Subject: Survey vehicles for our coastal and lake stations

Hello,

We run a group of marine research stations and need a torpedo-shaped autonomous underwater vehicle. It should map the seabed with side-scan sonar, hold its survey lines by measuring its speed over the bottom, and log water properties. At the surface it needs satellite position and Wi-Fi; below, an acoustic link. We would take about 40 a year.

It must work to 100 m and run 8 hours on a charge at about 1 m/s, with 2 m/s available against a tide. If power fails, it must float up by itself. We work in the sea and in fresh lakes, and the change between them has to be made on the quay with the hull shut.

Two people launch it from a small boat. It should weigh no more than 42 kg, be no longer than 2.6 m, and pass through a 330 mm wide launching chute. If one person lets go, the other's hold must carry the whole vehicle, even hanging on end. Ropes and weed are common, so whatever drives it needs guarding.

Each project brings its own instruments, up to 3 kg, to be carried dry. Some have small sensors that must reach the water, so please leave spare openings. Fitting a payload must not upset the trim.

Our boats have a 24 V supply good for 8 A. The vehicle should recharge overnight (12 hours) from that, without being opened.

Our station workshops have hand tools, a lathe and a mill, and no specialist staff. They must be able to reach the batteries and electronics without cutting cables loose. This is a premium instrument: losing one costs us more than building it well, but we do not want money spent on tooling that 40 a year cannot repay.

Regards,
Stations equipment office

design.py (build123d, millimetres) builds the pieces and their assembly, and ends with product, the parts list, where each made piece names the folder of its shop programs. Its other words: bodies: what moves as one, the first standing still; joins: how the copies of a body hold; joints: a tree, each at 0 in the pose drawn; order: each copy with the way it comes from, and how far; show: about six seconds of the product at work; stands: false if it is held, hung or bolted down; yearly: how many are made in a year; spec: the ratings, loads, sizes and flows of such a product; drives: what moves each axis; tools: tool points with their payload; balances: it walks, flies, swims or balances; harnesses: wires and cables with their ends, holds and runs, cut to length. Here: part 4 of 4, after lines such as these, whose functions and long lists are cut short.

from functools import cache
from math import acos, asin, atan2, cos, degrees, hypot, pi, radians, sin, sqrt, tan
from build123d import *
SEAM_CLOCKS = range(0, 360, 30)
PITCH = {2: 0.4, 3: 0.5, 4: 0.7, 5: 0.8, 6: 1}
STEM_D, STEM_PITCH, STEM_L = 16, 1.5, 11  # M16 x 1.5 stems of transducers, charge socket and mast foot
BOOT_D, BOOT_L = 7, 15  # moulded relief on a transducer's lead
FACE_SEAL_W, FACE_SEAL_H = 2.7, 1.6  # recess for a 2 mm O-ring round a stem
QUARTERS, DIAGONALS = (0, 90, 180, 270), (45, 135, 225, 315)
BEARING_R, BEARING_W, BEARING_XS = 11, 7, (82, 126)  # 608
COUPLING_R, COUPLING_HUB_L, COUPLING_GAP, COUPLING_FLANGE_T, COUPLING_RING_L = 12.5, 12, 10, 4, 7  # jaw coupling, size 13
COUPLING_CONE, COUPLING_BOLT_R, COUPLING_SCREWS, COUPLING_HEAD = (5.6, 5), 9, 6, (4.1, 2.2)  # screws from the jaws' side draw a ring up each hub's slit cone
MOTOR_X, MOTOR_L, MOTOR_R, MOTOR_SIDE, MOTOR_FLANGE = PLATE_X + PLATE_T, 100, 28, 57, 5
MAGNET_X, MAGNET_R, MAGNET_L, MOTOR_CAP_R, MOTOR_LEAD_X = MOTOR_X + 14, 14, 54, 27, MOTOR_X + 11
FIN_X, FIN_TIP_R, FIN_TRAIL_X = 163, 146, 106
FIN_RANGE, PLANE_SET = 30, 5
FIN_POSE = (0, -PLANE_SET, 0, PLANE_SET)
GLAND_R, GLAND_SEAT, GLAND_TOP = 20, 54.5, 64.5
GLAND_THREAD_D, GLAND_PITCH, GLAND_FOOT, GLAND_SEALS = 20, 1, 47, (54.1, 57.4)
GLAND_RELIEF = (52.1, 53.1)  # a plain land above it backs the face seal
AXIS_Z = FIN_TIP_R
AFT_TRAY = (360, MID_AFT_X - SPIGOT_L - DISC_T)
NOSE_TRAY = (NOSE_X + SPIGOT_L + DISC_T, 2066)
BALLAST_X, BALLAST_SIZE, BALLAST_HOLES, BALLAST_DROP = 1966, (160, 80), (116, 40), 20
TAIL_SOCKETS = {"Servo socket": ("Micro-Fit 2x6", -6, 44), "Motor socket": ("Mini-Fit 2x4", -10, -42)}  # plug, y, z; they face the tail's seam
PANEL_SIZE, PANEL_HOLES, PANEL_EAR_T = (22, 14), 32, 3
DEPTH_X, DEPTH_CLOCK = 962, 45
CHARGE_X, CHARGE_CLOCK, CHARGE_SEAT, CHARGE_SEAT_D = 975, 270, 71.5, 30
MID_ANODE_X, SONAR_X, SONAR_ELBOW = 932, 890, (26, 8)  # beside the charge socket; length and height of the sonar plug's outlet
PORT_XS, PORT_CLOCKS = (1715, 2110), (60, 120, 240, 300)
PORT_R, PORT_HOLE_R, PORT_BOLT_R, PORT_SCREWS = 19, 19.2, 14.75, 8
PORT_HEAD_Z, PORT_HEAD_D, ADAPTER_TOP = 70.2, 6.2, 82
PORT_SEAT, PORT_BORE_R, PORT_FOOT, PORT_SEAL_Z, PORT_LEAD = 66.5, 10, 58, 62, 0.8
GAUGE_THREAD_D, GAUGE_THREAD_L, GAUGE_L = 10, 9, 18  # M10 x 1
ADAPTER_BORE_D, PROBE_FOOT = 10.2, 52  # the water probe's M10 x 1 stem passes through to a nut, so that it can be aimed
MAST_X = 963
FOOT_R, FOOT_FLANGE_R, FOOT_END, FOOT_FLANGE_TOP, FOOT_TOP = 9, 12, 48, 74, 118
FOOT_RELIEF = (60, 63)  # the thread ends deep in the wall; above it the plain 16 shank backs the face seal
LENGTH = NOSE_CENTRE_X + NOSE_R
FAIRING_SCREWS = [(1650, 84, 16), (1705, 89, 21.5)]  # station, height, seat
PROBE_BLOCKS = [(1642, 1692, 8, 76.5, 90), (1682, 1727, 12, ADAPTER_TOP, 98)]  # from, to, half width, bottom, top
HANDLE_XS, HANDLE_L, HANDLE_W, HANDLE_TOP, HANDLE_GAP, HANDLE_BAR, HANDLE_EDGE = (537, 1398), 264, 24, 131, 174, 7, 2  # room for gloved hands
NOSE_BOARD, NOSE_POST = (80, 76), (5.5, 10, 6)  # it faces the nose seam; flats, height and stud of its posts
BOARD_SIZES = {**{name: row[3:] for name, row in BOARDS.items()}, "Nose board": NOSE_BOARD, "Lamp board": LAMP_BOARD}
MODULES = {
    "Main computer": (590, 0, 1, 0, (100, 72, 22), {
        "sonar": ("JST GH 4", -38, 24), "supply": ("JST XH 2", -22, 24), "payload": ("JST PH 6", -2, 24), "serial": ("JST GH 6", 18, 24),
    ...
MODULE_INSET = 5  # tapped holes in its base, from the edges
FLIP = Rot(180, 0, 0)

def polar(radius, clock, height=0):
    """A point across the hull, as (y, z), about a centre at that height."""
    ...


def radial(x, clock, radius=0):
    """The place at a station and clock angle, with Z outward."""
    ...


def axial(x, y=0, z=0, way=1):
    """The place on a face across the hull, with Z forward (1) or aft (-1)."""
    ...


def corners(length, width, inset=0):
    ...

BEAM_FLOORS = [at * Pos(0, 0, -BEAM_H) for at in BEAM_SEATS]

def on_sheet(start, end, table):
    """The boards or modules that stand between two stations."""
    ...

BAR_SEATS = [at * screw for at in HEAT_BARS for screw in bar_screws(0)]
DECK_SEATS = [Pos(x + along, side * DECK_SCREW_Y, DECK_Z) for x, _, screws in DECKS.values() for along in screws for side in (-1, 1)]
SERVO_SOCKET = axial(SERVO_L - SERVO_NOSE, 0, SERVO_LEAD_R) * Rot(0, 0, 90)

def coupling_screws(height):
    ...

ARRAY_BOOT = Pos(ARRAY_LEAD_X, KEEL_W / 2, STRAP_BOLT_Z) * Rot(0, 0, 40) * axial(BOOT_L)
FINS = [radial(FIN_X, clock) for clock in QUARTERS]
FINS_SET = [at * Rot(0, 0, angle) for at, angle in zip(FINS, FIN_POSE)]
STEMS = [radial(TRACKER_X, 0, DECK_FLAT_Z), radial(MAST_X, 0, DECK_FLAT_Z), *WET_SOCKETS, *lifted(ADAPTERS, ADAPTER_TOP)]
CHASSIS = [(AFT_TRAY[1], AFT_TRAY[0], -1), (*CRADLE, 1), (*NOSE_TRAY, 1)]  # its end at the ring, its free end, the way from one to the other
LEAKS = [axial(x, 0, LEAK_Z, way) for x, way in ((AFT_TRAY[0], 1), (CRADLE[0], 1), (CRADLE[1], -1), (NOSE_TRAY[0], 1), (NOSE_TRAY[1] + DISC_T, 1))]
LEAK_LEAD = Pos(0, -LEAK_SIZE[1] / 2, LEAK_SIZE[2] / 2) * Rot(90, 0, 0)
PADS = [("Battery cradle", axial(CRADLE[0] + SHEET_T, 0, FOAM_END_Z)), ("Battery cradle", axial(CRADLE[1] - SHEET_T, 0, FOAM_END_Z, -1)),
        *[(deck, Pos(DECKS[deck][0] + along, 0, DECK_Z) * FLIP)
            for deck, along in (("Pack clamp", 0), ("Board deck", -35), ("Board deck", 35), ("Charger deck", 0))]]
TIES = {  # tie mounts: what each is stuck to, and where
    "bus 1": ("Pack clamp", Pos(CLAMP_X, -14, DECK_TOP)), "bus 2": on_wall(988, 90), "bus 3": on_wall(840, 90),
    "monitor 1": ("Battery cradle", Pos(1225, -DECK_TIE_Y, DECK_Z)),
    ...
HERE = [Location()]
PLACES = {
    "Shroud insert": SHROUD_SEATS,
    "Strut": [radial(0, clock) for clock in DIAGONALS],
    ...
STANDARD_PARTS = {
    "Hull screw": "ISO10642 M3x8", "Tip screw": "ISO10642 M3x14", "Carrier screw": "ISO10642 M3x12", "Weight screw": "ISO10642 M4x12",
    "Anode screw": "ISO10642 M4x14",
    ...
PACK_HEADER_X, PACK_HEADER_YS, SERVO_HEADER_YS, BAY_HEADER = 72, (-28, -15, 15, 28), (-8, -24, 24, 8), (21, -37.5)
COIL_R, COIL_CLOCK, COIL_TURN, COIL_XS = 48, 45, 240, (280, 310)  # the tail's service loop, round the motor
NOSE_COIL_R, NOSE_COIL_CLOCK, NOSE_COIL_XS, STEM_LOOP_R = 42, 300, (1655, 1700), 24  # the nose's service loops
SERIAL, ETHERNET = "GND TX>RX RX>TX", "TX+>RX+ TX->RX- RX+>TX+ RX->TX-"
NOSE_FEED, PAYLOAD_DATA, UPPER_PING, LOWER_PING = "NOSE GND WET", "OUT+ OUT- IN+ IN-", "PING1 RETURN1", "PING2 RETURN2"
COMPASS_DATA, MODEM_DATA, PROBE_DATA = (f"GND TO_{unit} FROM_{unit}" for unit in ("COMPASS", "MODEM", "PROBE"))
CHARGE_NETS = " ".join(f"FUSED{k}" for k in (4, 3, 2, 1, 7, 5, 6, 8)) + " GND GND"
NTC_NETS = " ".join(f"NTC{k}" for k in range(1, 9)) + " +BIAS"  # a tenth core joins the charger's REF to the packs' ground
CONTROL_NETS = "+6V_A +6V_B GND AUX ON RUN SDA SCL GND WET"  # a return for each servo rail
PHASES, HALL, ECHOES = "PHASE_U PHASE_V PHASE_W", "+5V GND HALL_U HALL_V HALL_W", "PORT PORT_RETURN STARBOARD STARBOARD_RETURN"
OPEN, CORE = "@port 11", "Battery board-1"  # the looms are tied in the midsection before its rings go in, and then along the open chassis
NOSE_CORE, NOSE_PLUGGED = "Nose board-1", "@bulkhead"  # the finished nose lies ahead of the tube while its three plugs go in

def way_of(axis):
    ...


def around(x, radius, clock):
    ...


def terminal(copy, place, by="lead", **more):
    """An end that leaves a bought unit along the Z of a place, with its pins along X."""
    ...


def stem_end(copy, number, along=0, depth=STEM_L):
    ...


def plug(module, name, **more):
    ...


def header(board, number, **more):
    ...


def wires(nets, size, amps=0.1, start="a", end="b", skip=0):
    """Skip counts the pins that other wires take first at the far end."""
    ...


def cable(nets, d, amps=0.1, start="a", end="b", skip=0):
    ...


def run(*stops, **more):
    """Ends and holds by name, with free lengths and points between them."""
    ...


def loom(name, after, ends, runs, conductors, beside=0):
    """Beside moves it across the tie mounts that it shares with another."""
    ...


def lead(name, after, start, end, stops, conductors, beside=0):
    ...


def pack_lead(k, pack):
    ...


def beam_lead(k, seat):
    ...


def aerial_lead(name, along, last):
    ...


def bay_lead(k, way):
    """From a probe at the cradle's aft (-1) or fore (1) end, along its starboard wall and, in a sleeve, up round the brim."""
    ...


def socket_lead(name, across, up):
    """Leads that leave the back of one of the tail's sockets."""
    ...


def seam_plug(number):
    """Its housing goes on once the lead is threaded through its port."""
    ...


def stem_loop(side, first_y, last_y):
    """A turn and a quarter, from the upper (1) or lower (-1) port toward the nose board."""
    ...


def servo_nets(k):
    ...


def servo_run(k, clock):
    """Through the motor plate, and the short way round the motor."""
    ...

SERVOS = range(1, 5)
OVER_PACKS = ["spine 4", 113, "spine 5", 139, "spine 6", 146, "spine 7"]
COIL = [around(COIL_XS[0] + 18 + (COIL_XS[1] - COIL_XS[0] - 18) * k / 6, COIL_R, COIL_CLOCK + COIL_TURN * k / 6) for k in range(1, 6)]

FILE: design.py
NOSE_COIL = [around(NOSE_COIL_XS[0] + (NOSE_COIL_XS[1] - NOSE_COIL_XS[0]) * k / 8, NOSE_COIL_R, NOSE_COIL_CLOCK - 45 * k) for k in range(1, 8)]
HARNESSES = [
    *[pack_lead(k, pack) for k, pack in enumerate(PLACES["Battery pack"], 1)],
    loom("Bus", CORE, {"a": header("Battery", 9), "b": header("Power", 1), "monitor": header("Battery", 11), "reader": header("Power", 5)}, [
        run("a", 125, (1205, 0, 27), "bus 1"), run("bus 1", 155, (1066, -26, 17), "bus 2", 150, "bus 3", cover="braid"),
        run("bus 3", 160, (795, -32, -20), (758, -16, -32), "b"),
        run("monitor", 130, (1325, -44, 38), (1295, -50, 24), "monitor 1", 110, "bus 1"),
        run("bus 3", 195, (795, -40, -12), (758, -30, -29), (690, -32, -32), "reader")],
        wires("GND BAT", "AWG12 silicone", 26) + wires("SDA SCL GND WET", "AWG26 PTFE", start="monitor", end="reader")),
    lead("Charger output", CORE, header("Charger", 2), header("Battery", 10), [88, (1494, 0, 48), (1468, 0, 33)],
         wires(CHARGE_NETS, "AWG20 silicone", 1)[:-2] + wires(CHARGE_NETS, "AWG20 silicone", 4)[-2:]),
    lead("Charger sense", CORE, header("Charger", 3), header("Battery", 14), [140, (1500, -19, 46), (1466, -2, 48), (1420, 0, 46)],
         wires(NTC_NETS + " REF>GND", "AWG26 PTFE")),
    lead("Drive feed", CORE, header("Power", 2), plug("Drive converter", "in"), [82, (546, -13, -30), (532, -13, -50)],
        wires("GND DRIVE", "AWG12 silicone", 23)),
    lead("Drive supply", CORE, plug("Drive converter", "out"), plug("Motor drive", "supply"), [65, (464, -14, -50)], wires("GND +48V", "AWG18 silicone", 4.3)),
    lead("Control supply", CORE, header("Power", 3), header("Control", 1, fitted_in_place=True),
        [190, (572, 24, -42), (535, 38, -34), (520, 46, -12), (520, 46, 12), (503, 36, 40)],
         wires(CONTROL_NETS, "AWG22 silicone", 3)),
    lead("Computer supply", CORE, header("Power", 4), plug("Main computer", "supply"), [125, (582, 38, -31), (562.5, 47, -12), (562.5, 47, 20), (567, 35, 37)],
        wires("COMP GND", "AWG22 silicone", 0.7)),
    lead("Control link", CORE, header("Control", 10), plug("Main computer", "control"), [70, (526, -4, 38)], wires("TX>RX RX>TX GND", "AWG26 PTFE")),
    lead("Drive command", CORE, header("Control", 6), plug("Motor drive", "command"), [128, (395, -39, 27), (380, -44, 8), (380, -44, -24), (392, -39, -41)],
         wires("SPEED REVERSE TACHO GND", "AWG26 PTFE")),
    lead("Aft leak probe", CORE, terminal("Leak probe-1", LEAKS[0] * LEAK_LEAD), header("Control", 7),
        [170, (366, -36, -50), (375.5, -44, -15), (375.5, -44, 15), (400, -36, 38)], wires("WET GND", "AWG26 PTFE")),
    loom("Sonar link", CORE, {"a": plug("Main computer", "sonar"), "b": plug("Sonar electronics", "host"), "feed": header("Power", 6)}, [
        run("a", 130, (553, 35, 37), (557.5, 47, 20), (557.5, 47, -6), (542, 30, -14), "sonar 1", 90, (466, 32, -40), "b"),
        run("feed", 135, (600, 26, -38), (565, 27, -32), "sonar 1")],
        wires("SONAR GND", "AWG26 PTFE", 0.35, "feed") + wires(SERIAL, "AWG26 PTFE", skip=2)),
    loom("Log link", CORE, {"a": plug("Main computer", "log"), "b": plug("Log electronics", "host"), "feed": header("Power", 7)}, [
        run("a", 80, (657, 0, 38), "b"),
        run("feed", 185, (610, 41, -31), (575, 48, -24), (560, 50, -8), (560, 49, 6), (575, 46, 14), "feed 1", 100, (662, 36, 18), (680, 12, 38), "b")],
        wires("LOG GND", "AWG26 PTFE", 0.25, "feed") + wires(SERIAL, "AWG26 PTFE", skip=2)),
    bay_lead(1, -1), bay_lead(2, 1),
    *[lead(f"Servo lead {k}", CORE, socket_lead("Servo socket", 5 if y < 0 else -5, 3 if abs(y) < 16 else -3), header("Control", k + 1), [60],
        wires(servo_nets(k), "AWG24 silicone", 1.2)) for k, y in zip(SERVOS, SERVO_HEADER_YS)],
    lead("Motor phases", CORE, socket_lead("Motor socket", -5, 0), plug("Motor drive", "phases"), [60, (390, -9, -52)], wires(PHASES, "AWG18 silicone", 6)),
    lead("Motor sensors", CORE, socket_lead("Motor socket", 6, 0), plug("Motor drive", "hall"), [55, (392, -22, -44)], wires(HALL, "AWG24 PTFE")),
    lead("Sonar lead", CORE, stem_end("Sonar socket-1", 3, depth=STEM_L + 1), plug("Sonar electronics", "array"),
        [90, (886, 36, -8), (868, 20, -27), "log 2", 152, (758, 26, -29), "sonar 3", 72, "sonar 2", 128, (590, 44, -7), (560, 30, -7), "sonar 1", 120,
         (475, 24, -24), (452, 16, -48)], cable(ECHOES, 3), beside=3.8),
    *[beam_lead(k, seat) for k, seat in enumerate(BEAM_FLOORS, 1)],
    loom("Mast", CORE, {"a": header("Control", 8), "b": header("Lamp", 1, after="Lamp board-1"), "depth": header("Control", 9),
                        "gauge": terminal("Depth gauge-1", radial(DEPTH_X, DEPTH_CLOCK, PORT_FOOT - GAUGE_L) * FLIP)}, [
        run("b", 192, (MAST_X, -2, FOOT_TOP + 6), (MAST_X, -2, FOOT_END), (948, -10, 37), "mast 1", 68, "mast 2", 145, (758, -36, 20), "mast 3", 142, "mast 4", 105,
            (488, -42, 28), "a"),
        run("gauge", 75, (945, -22, 21), "mast 1"), run("mast 4", 85, (502, -38, 25), "depth")],
        wires("LAMP GND WAKE", "AWG26 PTFE") + wires("+5V GND SDA SCL", "AWG26 PTFE", start="depth", end="gauge")),
    aerial_lead("gnss", -1.5, 95), aerial_lead("wifi", 1.5, 120),
    # The three leads that cross the nose seam each lie in a loop, which lets the nose come 170 forward.
    loom("Spine", CORE, {**{name: plug("Main computer", name) for name in ("payload", "serial")}, "feed": header("Power", 8),
                         "tracker": stem_end("Upper transducer-1", 0, depth=STEM_L + BOOT_L), "nose": seam_plug(1)}, [
        run("spine 1", 145, (758, 36, 18), "spine 2", 117, "spine 3", 185, (1066, 30, 26), *OVER_PACKS, 66, "spine 8", 395, (1627, 34, 22), *NOSE_COIL,
            (1745, 28, 6), "nose", cover="spiral"),
        run("payload", 150, (615, 30, 47), "spine 1"), run("serial", 135, (632, 34, 44), "spine 1"),
        run("feed", 115, (674, 18, -38), (670, 44, -24), (686, 47, -8), "sonar 3", 175, (758, 30, -28), (795, 38, 0), "spine 2"),
        run("tracker", 100, (914, 12, 24), "spine 3")],
        wires(NOSE_FEED, "AWG22 silicone", 0.75, "feed", "nose") + cable(PAYLOAD_DATA, 3, start="payload", end="nose", skip=3)
        + cable(f"{COMPASS_DATA} {MODEM_DATA}", 3.6, start="serial", end="nose", skip=7) + cable(UPPER_PING, 2.4, start="tracker", end="nose", skip=14)),
    lead("Shore data", CORE, stem_end("Charge socket-1", 2, -3), plug("Main computer", "shore"),
         [160, (CHARGE_X - 3, 50, 0), (985, 22, 8), (990, 22, 30), "spine 3", 117, "spine 2", 145, (758, 32, 24), "spine 1", 110, (644, 28, 41)],
         cable(ETHERNET, 3), beside=-6),
    lead("Charger input", CORE, stem_end("Charge socket-1", 2, 3), header("Charger", 1),
         [175, (CHARGE_X + 3, 52, 0), (1000, 40, 0), (1066, 40, 12), *OVER_PACKS, 125, (1560, 34, 36), (1594, 12, 52)], wires("+24V GND", "AWG18 silicone", 6.1),
         beside=-6.5),
    lead("Lower transducer", "@forward tube", stem_end("Lower transducer-1", 5, depth=STEM_L + BOOT_L), seam_plug(2), [290, *stem_loop(-1, 14, -2)],
         cable(LOWER_PING, 2.4)),
    lead("Water probe", "@forward tube", stem_end("Water probe-1", 4, depth=ADAPTER_TOP - PROBE_FOOT), seam_plug(3), [290, *stem_loop(1, -6, -22)],
         cable("PROBE " + PROBE_DATA, 3)),
    lead("Payload link", NOSE_CORE, header("Nose", 4), plug("Payload computer", "host"), [78, (1845, 40, 18), "nose 1", 120, (1946, 28, 43)],
         cable("PAYLOAD GND " + PAYLOAD_DATA, 3.6, 0.5)),
    lead("Compass link", NOSE_CORE, header("Nose", 5), plug("Compass", "host"), [90, (1845, 36, 28), "nose 1", 92, "nose 2", 110, (2032, 18, 35)],
         cable("COMPASS " + COMPASS_DATA, 3), beside=3.6),
    lead("Modem link", NOSE_CORE, header("Nose", 6), plug("Acoustic modem", "host"), [90, (1872, -10, 38)], wires("MODEM " + MODEM_DATA, "AWG26 PTFE", 0.2)),
    lead("Probe link", NOSE_CORE, header("Nose", 7), plug("Payload computer", "probe"), [70, (1843, -40, 18), "probe 1", 125, (1948, -30, 42)],
         wires(PROBE_DATA, "AWG26 PTFE")),
    *[loom(f"{name.title()} ping", NOSE_CORE, {"a": header("Nose", number), "b": plug("Acoustic modem", name)}, [run("a", length, crest, "b", cover="twisted")],
           wires(nets, "AWG26 PTFE"))
      for name, number, nets, length, crest in (("upper", 8, UPPER_PING, 82, (1866, 19, 36)), ("lower", 9, LOWER_PING, 52, (1842, 0, 34)))],
    lead("Nose leak probe 1", NOSE_CORE, terminal("Leak probe-4", LEAKS[3] * LEAK_LEAD), header("Nose", 10), [80, (1838, -24, -48), (1838, -4, -34)],
         wires("WET GND", "AWG26 PTFE")),
    lead("Nose leak probe 2", NOSE_CORE, terminal("Leak probe-5", LEAKS[4] * LEAK_LEAD), header("Nose", 11),
         [125, (2082, -24, -50), (2071, -27, -35), (2052, -46, -22), "leak 2", 137, "leak 1", 90, (1840, -22, -31)], wires("WET GND", "AWG26 PTFE")),
    lead("Sonar array", "Sonar array-1", terminal("Sonar array-1", ARRAY_BOOT), terminal("Sonar socket-1", STEMS[3] * axial(-SONAR_ELBOW[0], 0, SONAR_ELBOW[1], -1)),
        [71, "tape 1", 73, "tape 2", 47], cable(ECHOES, 5)),
    # Two plugs, pushed straight in through the open end of the aft tube; the service loop lets the tail lie beside it meanwhile.
    loom("Tail", "@nose section", {
        **{f"servo {k}": terminal(f"Servo case-{k}", FINS[k - 1] * SERVO_SOCKET, "JST PH 3", after="Fin coupler-4") for k in SERVOS},
        **{name: terminal(f"{name}-1", PLACES[name][0] * Pos(0, 0, PANEL_EAR_T), housing) for name, (housing, _, _) in TAIL_SOCKETS.items()},
        **{name: terminal("Motor stator-1", radial(MOTOR_LEAD_X, COIL_CLOCK + turn, MOTOR_R)) for name, turn in (("windings", -7), ("sensors", 7))}}, [
        *[servo_run(k, clock) for k, clock in zip(SERVOS, QUARTERS)], run("windings", 42, "motor tie"), run("sensors", 45, "motor tie"),
        run("motor tie", 220, *COIL, "tail fork", cover="braid"),
        run("tail fork", 90, around(312, COIL_R, 325), (320, 2, 45), "Servo socket"),
        run("tail fork", 185, *[around(x, COIL_R - 10, clock) for x, clock in ((309, 340), (310, 30), (312, 80), (314, 130))], "Motor socket", cover="sleeve")],
        [wire for k in SERVOS for wire in wires(servo_nets(k), "AWG24 silicone", 1.2, f"servo {k}", "Servo socket", 3 * k - 3)]
        + wires(PHASES, "AWG18 silicone", 6, "windings", "Motor socket") + wires(HALL, "AWG24 PTFE", start="sensors", end="Motor socket", skip=3)),
]


# The product

ALUMINIUM, SHEET, STAINLESS, ACETAL = "aluminium 6061-T6", "aluminium 5052-H32", "stainless steel 316", "acetal (POM)"
YELLOW, ORANGE, BLACK, GREY = "#e6c000 paint", "#e2602c paint", "#1d2126 anodised aluminium", "#3a4048 plastic"
MADE = {
    (ALUMINIUM, YELLOW): ["Aft tube", "Forward tube", "Nose shell"],
    (ALUMINIUM, BLACK): ["Midsection", "Tail housing", "Tail tip", "Fin gland", "Port cover", "Depth cover", "Bulkhead", "Trim rail", "Strap lug",
        "Port ring", "Bow port ring"],
    (ALUMINIUM, "#3a4048 anodised aluminium"): ["Handle"],
    (ALUMINIUM, "aluminium"): ["Coupling ring", "Motor plate", "Servo carrier", "Heat bar", "Charger heat bar"],
    (SHEET, "aluminium"): ["Aft tray", "Nose tray", "Battery cradle", "Charger deck", "Board deck", "Pack clamp"],
    (STAINLESS, "stainless steel"): ["Propeller shaft", "Fin shaft", "Mast foot", "Port adapter", "Nose weight", "Nose shim", "Strap shoe"],
    (STAINLESS, "#23272c paint"): ["Strut", "Strap", "Trim weight", "Sea weight", "Port sea weight", "Rail weight"],
    ("phosphor bronze", "bronze"): ["Propeller"],
    ("brass C360", "brass"): ["Fin coupler"],
    ("HDPE", "#1d2126 plastic"): ["Nose cap"],
    (ACETAL, "white plastic"): ["Support disc", "Socket disc", "Nose disc"],
    ("PA12", YELLOW): ["Fin"],
    ("PA12", ORANGE): ["Top fin", "Mast", "Mast lid"],
    ("PA12", "#1d2126 plastic"): ["Shroud"],
    ("PA12", GREY): ["Fairing"],
    ("acrylic", "dark green clear"): ["Lens"],
    ("rubber EPDM", "black rubber"): ["Handle pad"],
    ("foam", "dark grey foam"): ["Pack pad"],  # firm closed-cell EPDM sponge
    ("FR4", "green"): list(BOARD_SIZES),
}


def thread(d, start, end, male=False, pitch=None):
    return {"male": male, "d": d, "pitch": pitch or PITCH[d], "from": start, "to": end}


def bought(name, material, finish, grams, *threads):
    return {"bought": name, "material": material, "finish": finish, "grams": grams, **({"threads": threads} if threads else {})}


def stem():
    return thread(STEM_D, (0, 0, 0), (0, 0, -STEM_L), True, STEM_PITCH)


MOTOR = "brushless servo motor NEMA 23, 48 V 190 W, 0.6 N m at 3000 rpm, Hall sensors"
COUPLING = "backlash-free jaw coupling 25 x 34, clamping-ring hubs, bores 8, spider 98 Shore A"
SERVO = "digital mini servo 30 x 12, metal gears 300:1, 6 V 1.2 A, 0.8 N m"
UNITS = {
    "Main computer": ("fanless computer 9 to 18 V, 8 W, dual core 1.6 GHz, solid-state disk, GNSS and Wi-Fi", "dark grey paint", 260),
    "Log electronics": ("Doppler velocity log electronics, 4 beams, 9 to 18 V, 3 W", "#27508c paint", 110),
    "Motor drive": ("brushless servo drive 48 V, 6 A, 15 A peak", "#27508c paint", 120),
    "Sonar electronics": ("side-scan sonar electronics 9 to 18 V, 4 W", "dark grey paint", 110),
    "Drive converter": ("DC converter 12 to 17 V in, 48 V 250 W out", "aluminium", 170),
    "Acoustic modem": ("acoustic modem electronics 9 to 18 V, 2 W", "#27508c paint", 130),
    "Payload computer": ("fanless computer 9 to 18 V, 6 W, solid-state disk", "dark grey paint", 250),
    "Compass": ("tilt-compensated compass module 9 to 18 V, 0.4 W", "black plastic", 25),
}
PIECES = {
    **{name: {"folder": name.lower().replace("top ", "").replace(" ", "_"), "material": material, "finish": finish}
        for (material, finish), names in MADE.items() for name in names},
    **{name: {"bought": part, **({"material": "rubber NBR"} if "ORING" in part else {} if "INSERT" in part else {"material": STAINLESS,
        "finish": "stainless steel"})} for name, part in STANDARD_PARTS.items()},
    **{name: bought(part, "aluminium", finish, grams, *[thread(3, (*p, 0), (*p, 7.5)) for p in corners(*MODULES[name][4][:2], MODULE_INSET)])
        for name, (part, finish, grams) in UNITS.items()},
    "Motor stator": bought(MOTOR, "steel", "black paint", 850),
    "Motor rotor": bought(MOTOR, "steel", "steel", 280),
    "Servo case": bought(SERVO, "aluminium", "#b3261e paint", 24),
    "Servo output": bought(SERVO, "steel", "steel", 2),
    "Coupling": bought(COUPLING, "aluminium", "aluminium", 7),
    "Clamping ring": bought(COUPLING, "aluminium", "aluminium", 7,
        *[thread(2, tuple(at.position), tuple((at * Pos(0, 0, COUPLING_RING_L)).position)) for at in coupling_screws(-COUPLING_HUB_L)]),
    "Coupling spider": bought(COUPLING, "TPU", "red plastic", 2),
    "Lip seal": bought("rotary shaft seal 8 x 22 x 7, spring-loaded PTFE lip in a rubber case, 25 bar", "rubber", "black rubber", 5),
    "Circlip": bought("bore circlip DIN 472 22 x 1, groove 23 x 1.1, stainless", "stainless spring steel 301", "stainless steel", 1),
    "Fin bush": bought("flanged plain bush 8 x 10 x 5.5, flange 15, plastic", "filled pa6 with solid lubricant", "dark grey plastic", 0.37),
    "Battery pack": bought("lithium-ion battery pack 14.4 V 95 Wh with protection circuit and thermistor", "plastic", "#2a5caa plastic", 640),
    "Upper transducer": bought("acoustic tracking transducer 25 kHz, potted, M16 stem", "polyurethane", "#1d2126 plastic", 210, stem()),
    "Lower transducer": bought("acoustic modem transducer 25 kHz, potted, M16 stem", "polyurethane", "#1d2126 plastic", 190, stem()),
    "Log transducer": bought("Doppler log transducer 600 kHz, 30 x 8, potted in a cup with an M10 x 1 stem", "titanium grade 2", "#1d2126 plastic", 24,
        thread(GAUGE_THREAD_D, (0, 0, -FACE_SEAL_H), (0, 0, -GAUGE_THREAD_L), True, 1)),
    "Sonar array": bought("side-scan sonar transducer array, two-sided, potted, with its lead", "polyurethane", "#1d2126 plastic", 260),
    "Water probe": bought("conductivity and temperature sensor, M10 x 1 stem", "titanium grade 2", "stainless steel", 90,
                          thread(GAUGE_THREAD_D, (PORT_XS[0], 0, PORT_FOOT + 4), (PORT_XS[0], 0, PROBE_FOOT), True, 1),
                          *[thread(3, (x, -block[2], z), (x, block[2], z)) for (x, z, _), block in zip(FAIRING_SCREWS, PROBE_BLOCKS)]),
    "Depth gauge": bought("pressure sensor 20 bar, 5 V, I2C, M10 x 1", STAINLESS, "stainless steel", 25,
        thread(GAUGE_THREAD_D, (0, 0, 1.5), (0, 0, GAUGE_THREAD_L), True, 1)),
    "Charge socket": bought("wet-mate bulkhead connector, 6 pins, 10 A, M16 stem, with dummy plug", "brass", "black rubber", 45, stem()),
    "Sonar socket": bought("wet-mate bulkhead connector, 4 pins, M16 stem, with elbow plug", "brass", "black rubber", 40, stem()),
    **{name: bought(f"panel socket {plug}, flanged, with leads", "PA6", "black plastic", 5) for name, (plug, _, _) in TAIL_SOCKETS.items()},
    "Relief valve": bought("subsea pressure relief valve M10 x 1, head 18, opens at 0.7 bar, with vacuum port", "aluminium", "#1d2126 anodised aluminium", 12,
        thread(GAUGE_THREAD_D, (0, 0, -1.5), (0, 0, -GAUGE_THREAD_L), True, 1)),
    "Anode": bought("zinc disc anode 30 x 8", "zinc", "zinc", 35),
    "Gap pad": bought("soft silicone thermal gap pad 90 x 12 x 1.5, 3 W/m K, self-adhesive, with a slip film", "silicone rubber", "grey rubber", 4),
    "Charger pad": bought("ultra-soft silicone thermal gap pad 86 x 54 x 4.5, 1.5 W/m K, self-adhesive", "silicone rubber", "grey rubber", 38),
    "Board post": bought("hexagon standoff M3 x 10, male and female, 5.5 across flats", "brass", "nickel", 2,
        thread(3, (0, 0, 0), (0, 0, -NOSE_POST[2]), True), thread(3, (0, 0, NOSE_POST[1]), (0, 0, NOSE_POST[1] - NOSE_POST[2]))),
    "Aerial": bought("GNSS and Wi-Fi patch antenna with two coaxial leads", "ceramic", "#c9b48a plastic", 22),
    "Leak probe": bought("water leak probe with two electrodes", "ABS", "red plastic", 1),
    "Tie mount": bought("cable tie mount 12.5 x 12.5, self-adhesive", "PA6", "white plastic", 0.3),
    "Weight spacer": bought("aluminium round spacer M5 x 20, plain, outside 10", "aluminium", "aluminium", 3),
    "Mast potting": bought("clear two-part polyurethane potting resin", "polyurethane", "clear", 45),
    "Tray grommet": bought("rubber grommet for a 16 mm hole, 16 x 12, 2 mm panel", "rubber", "black rubber", 1.4),
    "Servo grommet": bought("rubber servo mount 5 x 2 x 3.2, as sold with the servo", "rubber", "black rubber", 0.04),
}
PIECES["Strap"]["flexible"] = PIECES["Circlip"]["flexible"] = True
PIECES["Shaft clip"]["material"] = "stainless spring steel 301"
PIECES["Fin gland"]["threads"] = [thread(GLAND_THREAD_D, (0, 0, GLAND_FOOT), (0, 0, GLAND_RELIEF[0]), True, GLAND_PITCH)]
PIECES["Tail housing"]["threads"] = [thread(GLAND_THREAD_D, (FIN_X, *polar(GLAND_FOOT, clock)), (FIN_X, *polar(GLAND_SEAT - FACE_SEAL_H, clock)), False,
    GLAND_PITCH) for clock in QUARTERS]
PIECES["Mast foot"]["threads"] = [thread(STEM_D, (0, 0, FOOT_END), (0, 0, FOOT_RELIEF[0]), True, STEM_PITCH)]

FORE, AFT, UP, DOWN = (1, 0, 0), (-1, 0, 0), (0, 0, 1), (0, 0, -1)
FIN_JOINTS = ["top rudder", "starboard plane", "bottom rudder", "port plane"]
FIN_COPIES = ["Top fin-1", "Fin-1", "Fin-2", "Fin-3"]


def copies(name, first=1, count=None):
    return [f"{name}-{k}" for k in range(first, first + (count or len(PLACES.get(name, HERE))))]


def outward(copy, sign=1):
    """The way that a copy's own Z points."""
    name, _, number = copy.rpartition("-")
    return tuple(round(sign * v, 6) + 0.0 for v in PLACES.get(name, HERE)[int(number) - 1].z_axis.direction)


def put(copy, way=None, travel=40):
    return {"put": [copy], **({"from": way, "travel": travel} if way else {})}


def fit(name, first=1, count=None, travel=25, sign=1):
    """Steps that bring copies in along their own Z; those that come from one side share a step."""
    names = copies(name, first, count)
    return [{"put": [c for c in names if outward(c, sign) == way], "from": way, "travel": travel} for way in dict.fromkeys(outward(c, sign) for c in names)]


def group(name, way, travel, *steps):
    return [{"group": name, "steps": list(steps)}, put("@" + name, way, travel)]


def seam_screws(row):
    return fit("Hull screw", row * len(SEAM_CLOCKS) + 1, len(SEAM_CLOCKS), 12)


def close_port(copy, number, *more):
    return [*group(f"port {number}", outward(copy), 50, put(copy), *fit("Port seal", number, 1, sign=-1), *more),
        *fit("Port screw", (number - 1) * PORT_SCREWS + 1, PORT_SCREWS)]


def ring_steps(number, way):
    return group(f"ring {number}", way, 50, put(f"Coupling ring-{number}"), *[put(f"Hull seal-{4 * number - 3 + k}", AFT if k < 2 else FORE) for k in range(4)],
        *fit("Index pin", 2 * number - 1, 2))


STUCK = [*zip(copies("Pack pad"), PADS), *zip(copies("Tie mount"), TIES.values())]


def with_stickers(name):
    """A piece, and then the pads and tie mounts that are stuck to it."""
    return [put(f"{name}-1"), *[put(copy, outward(copy), 10) for copy, (carrier, _) in STUCK if carrier == name]]


def disc_steps(number, way):
    """Each disc but the first carries a leak probe."""
    disc = ("Support disc-1", "Socket disc-1", "Support disc-2", "Support disc-3", "Nose disc-1", "Support disc-4")[number - 1]
    if number == 1:
        return [put(disc, way)]
    sockets = [step for name in (*TAIL_SOCKETS, "Socket screw") for step in fit(name) if number == 2]
    return group(f"disc {number}", way, 40, put(disc), *fit("Leak probe", number - 1, 1), *fit("Probe screw", number - 1, 1), *sockets)


def chassis_steps(number, name, *steps):
    way = (CHASSIS[number][2], 0, 0)
    return [*disc_steps(2 * number + 1, way), *fit("Disc screw", 4 * number + 1, 4), *group(name.lower(), way, 40, *with_stickers(name), *steps),
        *fit("Tray screw", 4 * number + 1, 2, 14),
            *disc_steps(2 * number + 2, way), *fit("Tray screw", 4 * number + 3, 2, 14)]


def module_steps(*names):
    return [step for name in names for step in (*fit(name), *fit("Module screw", 4 * list(MODULES).index(name) + 1, 4, 12))]


def board_steps(name, travel=12):
    return [*fit(name, travel=travel), *fit("Board screw", 4 * list(BOARD_SIZES).index(name) + 1, 4, travel)]


def servo_steps(k):
    return group(f"servo {k}", outward(f"Servo case-{k}"), 30, {"put": [f"Servo case-{k}", f"Servo output-{k}"]}, *fit("Servo grommet", 2 * k - 1, 2))


def gland_steps(k):
    """Gland and shaft go in as a cartridge; the shaft is turned from outside until its pin drops into the coupler."""
    way, gap_side = outward(f"Fin gland-{k}"), tuple(way_of(FINS_SET[k - 1].y_axis))
    return group(f"gland {k}", way, 40, put(f"Fin gland-{k}"), *fit("Fin seal", 2 * k - 1, 1, sign=-1), *fit("Fin seal", 2 * k, 1),
                 *fit("Fin bush", 2 * k - 1, 2), *fit("Gland seal", k, 1, sign=-1),
                 *group(f"fin shaft {k}", way, 35, put(f"Fin shaft-{k}"), *fit("Fin pin", k, 1)), put(f"Shaft clip-{k}", gap_side, 15), *fit("Coupler pin", k, 1))


def hub_steps(k, travel):
    hub = f"Coupling-{k}"
    return [*group(f"hub {k}", outward(hub), travel, put(hub), *fit("Clamping ring", k, 1, sign=-1)),
            *fit("Coupling screw", (k - 1) * COUPLING_SCREWS + 1, COUPLING_SCREWS, travel)]


def fin_steps(k):
    fin = FIN_COPIES[k - 1]
    return [*group(f"fin {k}", outward(fin), 60, put(fin), *fit("Fin insert", k, 1, 60)), *fit("Fin screw", k, 1, 60)]


ORDER = [
    *with_stickers("Midsection"), *fit("Log seal"), *fit("Log transducer"), *fit("Stem seal", 1, 4), *fit("Upper transducer", travel=40),
    *fit("Charge socket"), *fit("Sonar socket"), *fit("Mast pin"),
    *group("mast", UP, 60, put("Lamp board-1"), put("Mast-1", DOWN, 100), *fit("Lens"), *fit("Aerial"), put("Mast foot-1", DOWN, 60), *fit("Mast dowel"),
           {"put": ["Mast potting-1"], "in_place": "poured"}, *fit("Mast lid")),
    *fit("Mast nut", travel=15), *close_port("Depth cover-1", 11, *fit("Gauge seal", sign=-1), *fit("Depth gauge", sign=-1)),
    *ring_steps(1, AFT), *ring_steps(2, FORE),
    *chassis_steps(0, "Aft tray", *fit("Standoff", 1, 8, sign=-1), *fit("Clinch nut", len(DECK_SEATS) + 1, len(BAR_SEATS), 10), *fit("Tray grommet", 1, 3)),
    *module_steps(*on_sheet(*AFT_TRAY, MODULES)), *fit("Heat bar"), *fit("Bar screw", 1, len(BAR_SEATS)),
    *board_steps("Control board"), *board_steps("Power board"),
    *chassis_steps(1, "Battery cradle", *fit("Clinch nut", 1, len(DECK_SEATS), 10)),
    *[put(c, UP, 80) for c in copies("Battery pack")], *group("pack clamp", UP, 30, *with_stickers("Pack clamp")),

    *group("board deck", UP, 30, *with_stickers("Board deck"), *fit("Standoff", 9, 4, sign=-1)), *fit("Deck screw"),
    *group("charger deck", UP, 30, *with_stickers("Charger deck"), *fit("Charger standoff", sign=-1), *fit("Charger pad"), *board_steps("Charger board")),
    *fit("Charger heat bar"), *fit("Bar screw", len(BAR_SEATS) + 1, 4), *fit("Gap pad", travel=10), *board_steps("Battery board"),
    put("Aft tube-1", AFT, 460), *seam_screws(1), *seam_screws(2),
    *group("forward tube", FORE, 620, put("Forward tube-1"), put("Port ring-1", FORE, 110),
           *[s for k in range(1, 5) for s in close_port(f"Port cover-{k}", k)],
           *close_port("Port adapter-1", 9), *close_port("Port adapter-2", 10), *fit("Stem seal", 5, 2), *fit("Water probe", travel=40), *fit("Probe nut"),
           *fit("Lower transducer", travel=40)),
    *seam_screws(3), *seam_screws(4),
    # The nose is built whole on its ring. It comes off by one row of screws and three plugs; one more row frees the tube over the packs.
    *group("nose section", FORE, 50, *ring_steps(3, FORE)[0]["steps"],
           *chassis_steps(2, "Nose tray", *module_steps(*on_sheet(*NOSE_TRAY, MODULES))), *fit("Board post", travel=80), *board_steps("Nose board", 70),
           *group("nose weight", DOWN, 30, put("Nose weight-1"), *fit("Nose weight screw", travel=65),
                  *[put(c, UP, 65) for c in copies("Nose weight")[1:] + copies("Nose shim")], *fit("Weight spacer", travel=35)),
           *fit("Nose weight nut", travel=12),
           *group("nose", FORE, 300, put("Nose shell-1"), put("Bow port ring-1", AFT, 360), *[s for k in range(5, 9) for s in close_port(f"Port cover-{k}", k)]),
           *seam_screws(6),
           *group("bulkhead", FORE, 45, put("Bulkhead-1"), put("Bulkhead seal-1", AFT), put("Bulkhead seal-2", AFT), *fit("Index pin", 8, 1), *fit("Valve seal"),
                  *fit("Relief valve", travel=35)),
           *seam_screws(7)),
    *seam_screws(5),
    *group("tail", AFT, 90, put("Tail housing-1"), put("Hull seal-13", FORE), put("Hull seal-14", FORE), *fit("Index pin", 7, 1),
           *group("tip", AFT, 120, put("Tail tip-1"), put("Tip seal-1", FORE), put("Tip seal-2", FORE),
                  *group("shaft", FORE, 140, put("Propeller shaft-1"),
                      *[{"put": [f"Bearing inner ring-{k}", f"Bearing outer ring-{k}"], "from": way, "travel": 95} for k, way in ((1, AFT), (2, FORE))]),
                  put("Lip seal-2", AFT, 80), put("Lip seal-1", AFT, 80), *fit("Circlip", travel=90), *fit("Drive pin")),
           *fit("Tip screw"),
           *group("drive", FORE, 160, put("Servo carrier-1"), put("Motor plate-1", FORE), *fit("Carrier screw"),
                  *[step for k in SERVOS for step in servo_steps(k)], *fit("Servo screw"),
                  *fit("Fin coupler")),  # onto centred servos, in plain sight, with the slot fore and aft
           *fit("Plate screw", travel=80), *[step for k in SERVOS for step in gland_steps(k)],
           *hub_steps(1, 110), *fit("Coupling spider", travel=100),  # through the motor plate, flush with the shaft's end
           *group("motor", FORE, 100, {"put": ["Motor stator-1", "Motor rotor-1"]}, *hub_steps(2, 30)), *fit("Motor screw", travel=110),
           *group("shroud", AFT, 170, put("Shroud-1"), *fit("Shroud insert"), *fit("Strut"), *fit("Shroud screw")), *fit("Strut screw"),
           put("Propeller-1", AFT, 60), *fit("Propeller washer"), *fit("Propeller nut")),  # 3 N m
    *seam_screws(0), *[step for k in SERVOS for step in fin_steps(k)],
    put("Nose cap-1", FORE), *fit("Cap screw", travel=80), *fit("Fairing", travel=45), *fit("Fairing screw"), *fit("Anode"), *fit("Anode screw"),
    *[s for k in (1, 2) for s in group(f"handle {k}", UP, 30, put(f"Handle-{k}"), *fit("Handle peg", 2 * k - 1, 2), *fit("Handle pad", 2 * k - 1, 2))],
    {"put": copies("Strap"), "in_place": "opened"},  # sprung over the hull under a handle's bar, and slid into its slit
    put("Sonar array-1", DOWN), put("Trim rail-1", DOWN), {"put": copies("Keel nut"), "from": DOWN, "travel": 15},
    *fit("Strap shoe", travel=15), *fit("Strap bolt", travel=55), {"put": copies("Strap lug"), "from": (0, 1, 0), "travel": 45}, *fit("Strap nut", travel=15),
    *fit("Tether screw"), *fit("Trim weight"), *fit("Weight screw"), *fit("Rail weight"), *fit("Rail screw", travel=55),
    put("Sea weight-1", DOWN), put("Port sea weight-1", DOWN), *fit("Sea weight screw", travel=75),
]

JOINS = [
    ["Port ring-1", "Forward tube-1", "weld"], ["Bow port ring-1", "Nose shell-1", "weld"],  # by laser, with 4047 wire, and leak-tested
    *[[c, "Shroud-1", "press"] for c in copies("Shroud insert")],  # knurled, and melted in
    *[[c, fin, "press"] for c, fin in zip(copies("Fin insert"), FIN_COPIES)],
    *[[c, "Tail tip-1", "press"] for c in copies("Lip seal")],
    *[[c, "Propeller shaft-1", "press"] for c in copies("Bearing inner ring")],
    ["Coupling-1", "Propeller shaft-1", "clamp"], ["Coupling-2", "Motor rotor-1", "clamp"],
    # m6 pins are tapped home
    ["Drive pin-1", "Propeller shaft-1", "press"], ["Mast pin-1", "Midsection-1", "press"],
    *[[f"{pin}-{k}", f"Fin shaft-{k}", "press"] for k in SERVOS for pin in ("Fin pin", "Coupler pin")],
    *[[c, "Mast foot-1", "press"] for c in copies("Mast dowel")],
    *[[c, f"Handle-{k // 2 + 1}", "press"] for k, c in enumerate(copies("Handle peg"))],
    *[[c, spigot, "press"] for c, spigot in zip(copies("Index pin"), [*sorted(2 * copies("Coupling ring")), "Tail housing-1", "Bulkhead-1"])],
    *[[c, f"Fin gland-{k // 2 + 1}", "press"] for k, c in enumerate(copies("Fin bush"))],
    *[[c, "Aft tray-1" if k < 8 else "Board deck-1", "press"] for k, c in enumerate(copies("Standoff"))],  # self-clinching
    *[[c, "Charger deck-1", "press"] for c in copies("Charger standoff")], ["Charger pad-1", "Charger deck-1", "glue"],
    *[[c, "Battery cradle-1" if k < len(DECK_SEATS) else "Aft tray-1", "press"] for k, c in enumerate(copies("Clinch nut"))],  # self-clinching
    *[[c, "Mast-1", "glue"] for c in (*copies("Lens"), "Mast lid-1", "Aerial-1", "Mast foot-1", "Mast potting-1")],
    *[[c, f"Handle-{k // 2 + 1}", "glue"] for k, c in enumerate(copies("Handle pad"))],
    *[[copy, f"{carrier}-1", "glue"] for copy, (carrier, _) in STUCK],  # self-adhesive
    *[[c, bar, "glue"] for c, bar in zip(copies("Gap pad"), copies("Heat bar") + copies("Charger heat bar"))],
]

product = {
    "name": "Autonomous underwater survey vehicle",
    "yearly": 40,
    "pieces": PIECES,
    "bodies": {
        "hull": ["Midsection-1"],
        "propeller": ["Propeller-1", "Propeller shaft-1", "Drive pin-1", "Propeller washer-1", "Propeller nut-1", *copies("Bearing inner ring"),
            *copies("Coupling"), *copies("Clamping ring"), "Coupling spider-1", *copies("Coupling screw"), "Motor rotor-1"],
        **{name: [fin, *[f"{part}-{k + 1}" for part in ("Fin shaft", "Fin pin", "Fin insert", "Fin screw", "Shaft clip", "Coupler pin", "Fin coupler",
            "Servo output")]]
            for k, (name, fin) in enumerate(zip(FIN_JOINTS, FIN_COPIES))},
    },
    "joins": JOINS,
    "joints": [
        {"name": "propeller", "type": "hinge", "on": "hull", "moves": "propeller", "at": [BEARING_XS[0], 0, AXIS_Z], "axis": FORE},
        *[{"name": name, "type": "hinge", "on": "hull", "moves": name, "at": [FIN_X, *polar(GLAND_SEAT, clock, AXIS_Z)], "axis": outward(fin),
            "range": [-FIN_RANGE - pose, FIN_RANGE - pose]}
          for name, fin, clock, pose in zip(FIN_JOINTS, FIN_COPIES, QUARTERS, FIN_POSE)],
    ],
    "drives": [  # the converter's 250 W give the propeller its peak torque up to 1400 rpm
        {"joint": "propeller", "by": ["Motor stator-1", "Motor rotor-1"], "rated": 0.6, "peak": 1.5, "speed": 15000, "brake": False},
        *[{"joint": name, "by": [f"Servo case-{k + 1}", f"Servo output-{k + 1}"], "rated": 0.3, "peak": 0.8, "speed": 300, "brake": False}
            for k, name in enumerate(FIN_JOINTS)],
    ],
    "tools": [{"on": "Nose tray-1", "at": [BALLAST_X, 0, AXIS_Z], "payload_kg": 3}],  # in place of as much of the nose weights, at their station
    "balances": True,
    "stands": False,
    "harnesses": HARNESSES,
    "order": ORDER,
    "show": [
        {"move": {"propeller": 360}, "light": True, "seconds": 1},
        {"move": {"propeller": 1080, "starboard plane": -22, "port plane": 22}, "seconds": 1, "steady": True},
        {"move": {"propeller": 1800, "starboard plane": 5, "port plane": -5, "top rudder": 28, "bottom rudder": -28}, "seconds": 1, "steady": True},
        {"move": {"propeller": 2520, "top rudder": -28, "bottom rudder": 28}, "seconds": 1, "steady": True},
        {"move": {"propeller": 3240, "top rudder": 10, "bottom rudder": 10, "starboard plane": 15, "port plane": 5}, "seconds": 1, "steady": True},
        {"move": {"propeller": 3960, "top rudder": 0, "bottom rudder": 0, "starboard plane": 32, "port plane": -32}, "seconds": 1, "steady": True},
        {"move": {"propeller": 4320, "starboard plane": 0, "port plane": 0}, "seconds": 1},
    ],
    "spec": {
        "size": [LENGTH, 2 * FIN_TIP_R, None], "volts": 14.4, "ip": 68, "run_hours": 8,
        "grams": 37700,
        "loads": [{"on": handle, "newtons": 370, "way": way, "at": [x, 0, AXIS_Z + HANDLE_TOP - HANDLE_BAR]}  # carried level, and hanging from one handle
            for handle, x, hanging in zip(copies("Handle"), HANDLE_XS, ((-0.98, 0, 0.2), (0.87, 0, 0.49))) for way in (UP, hanging)],
    },
}
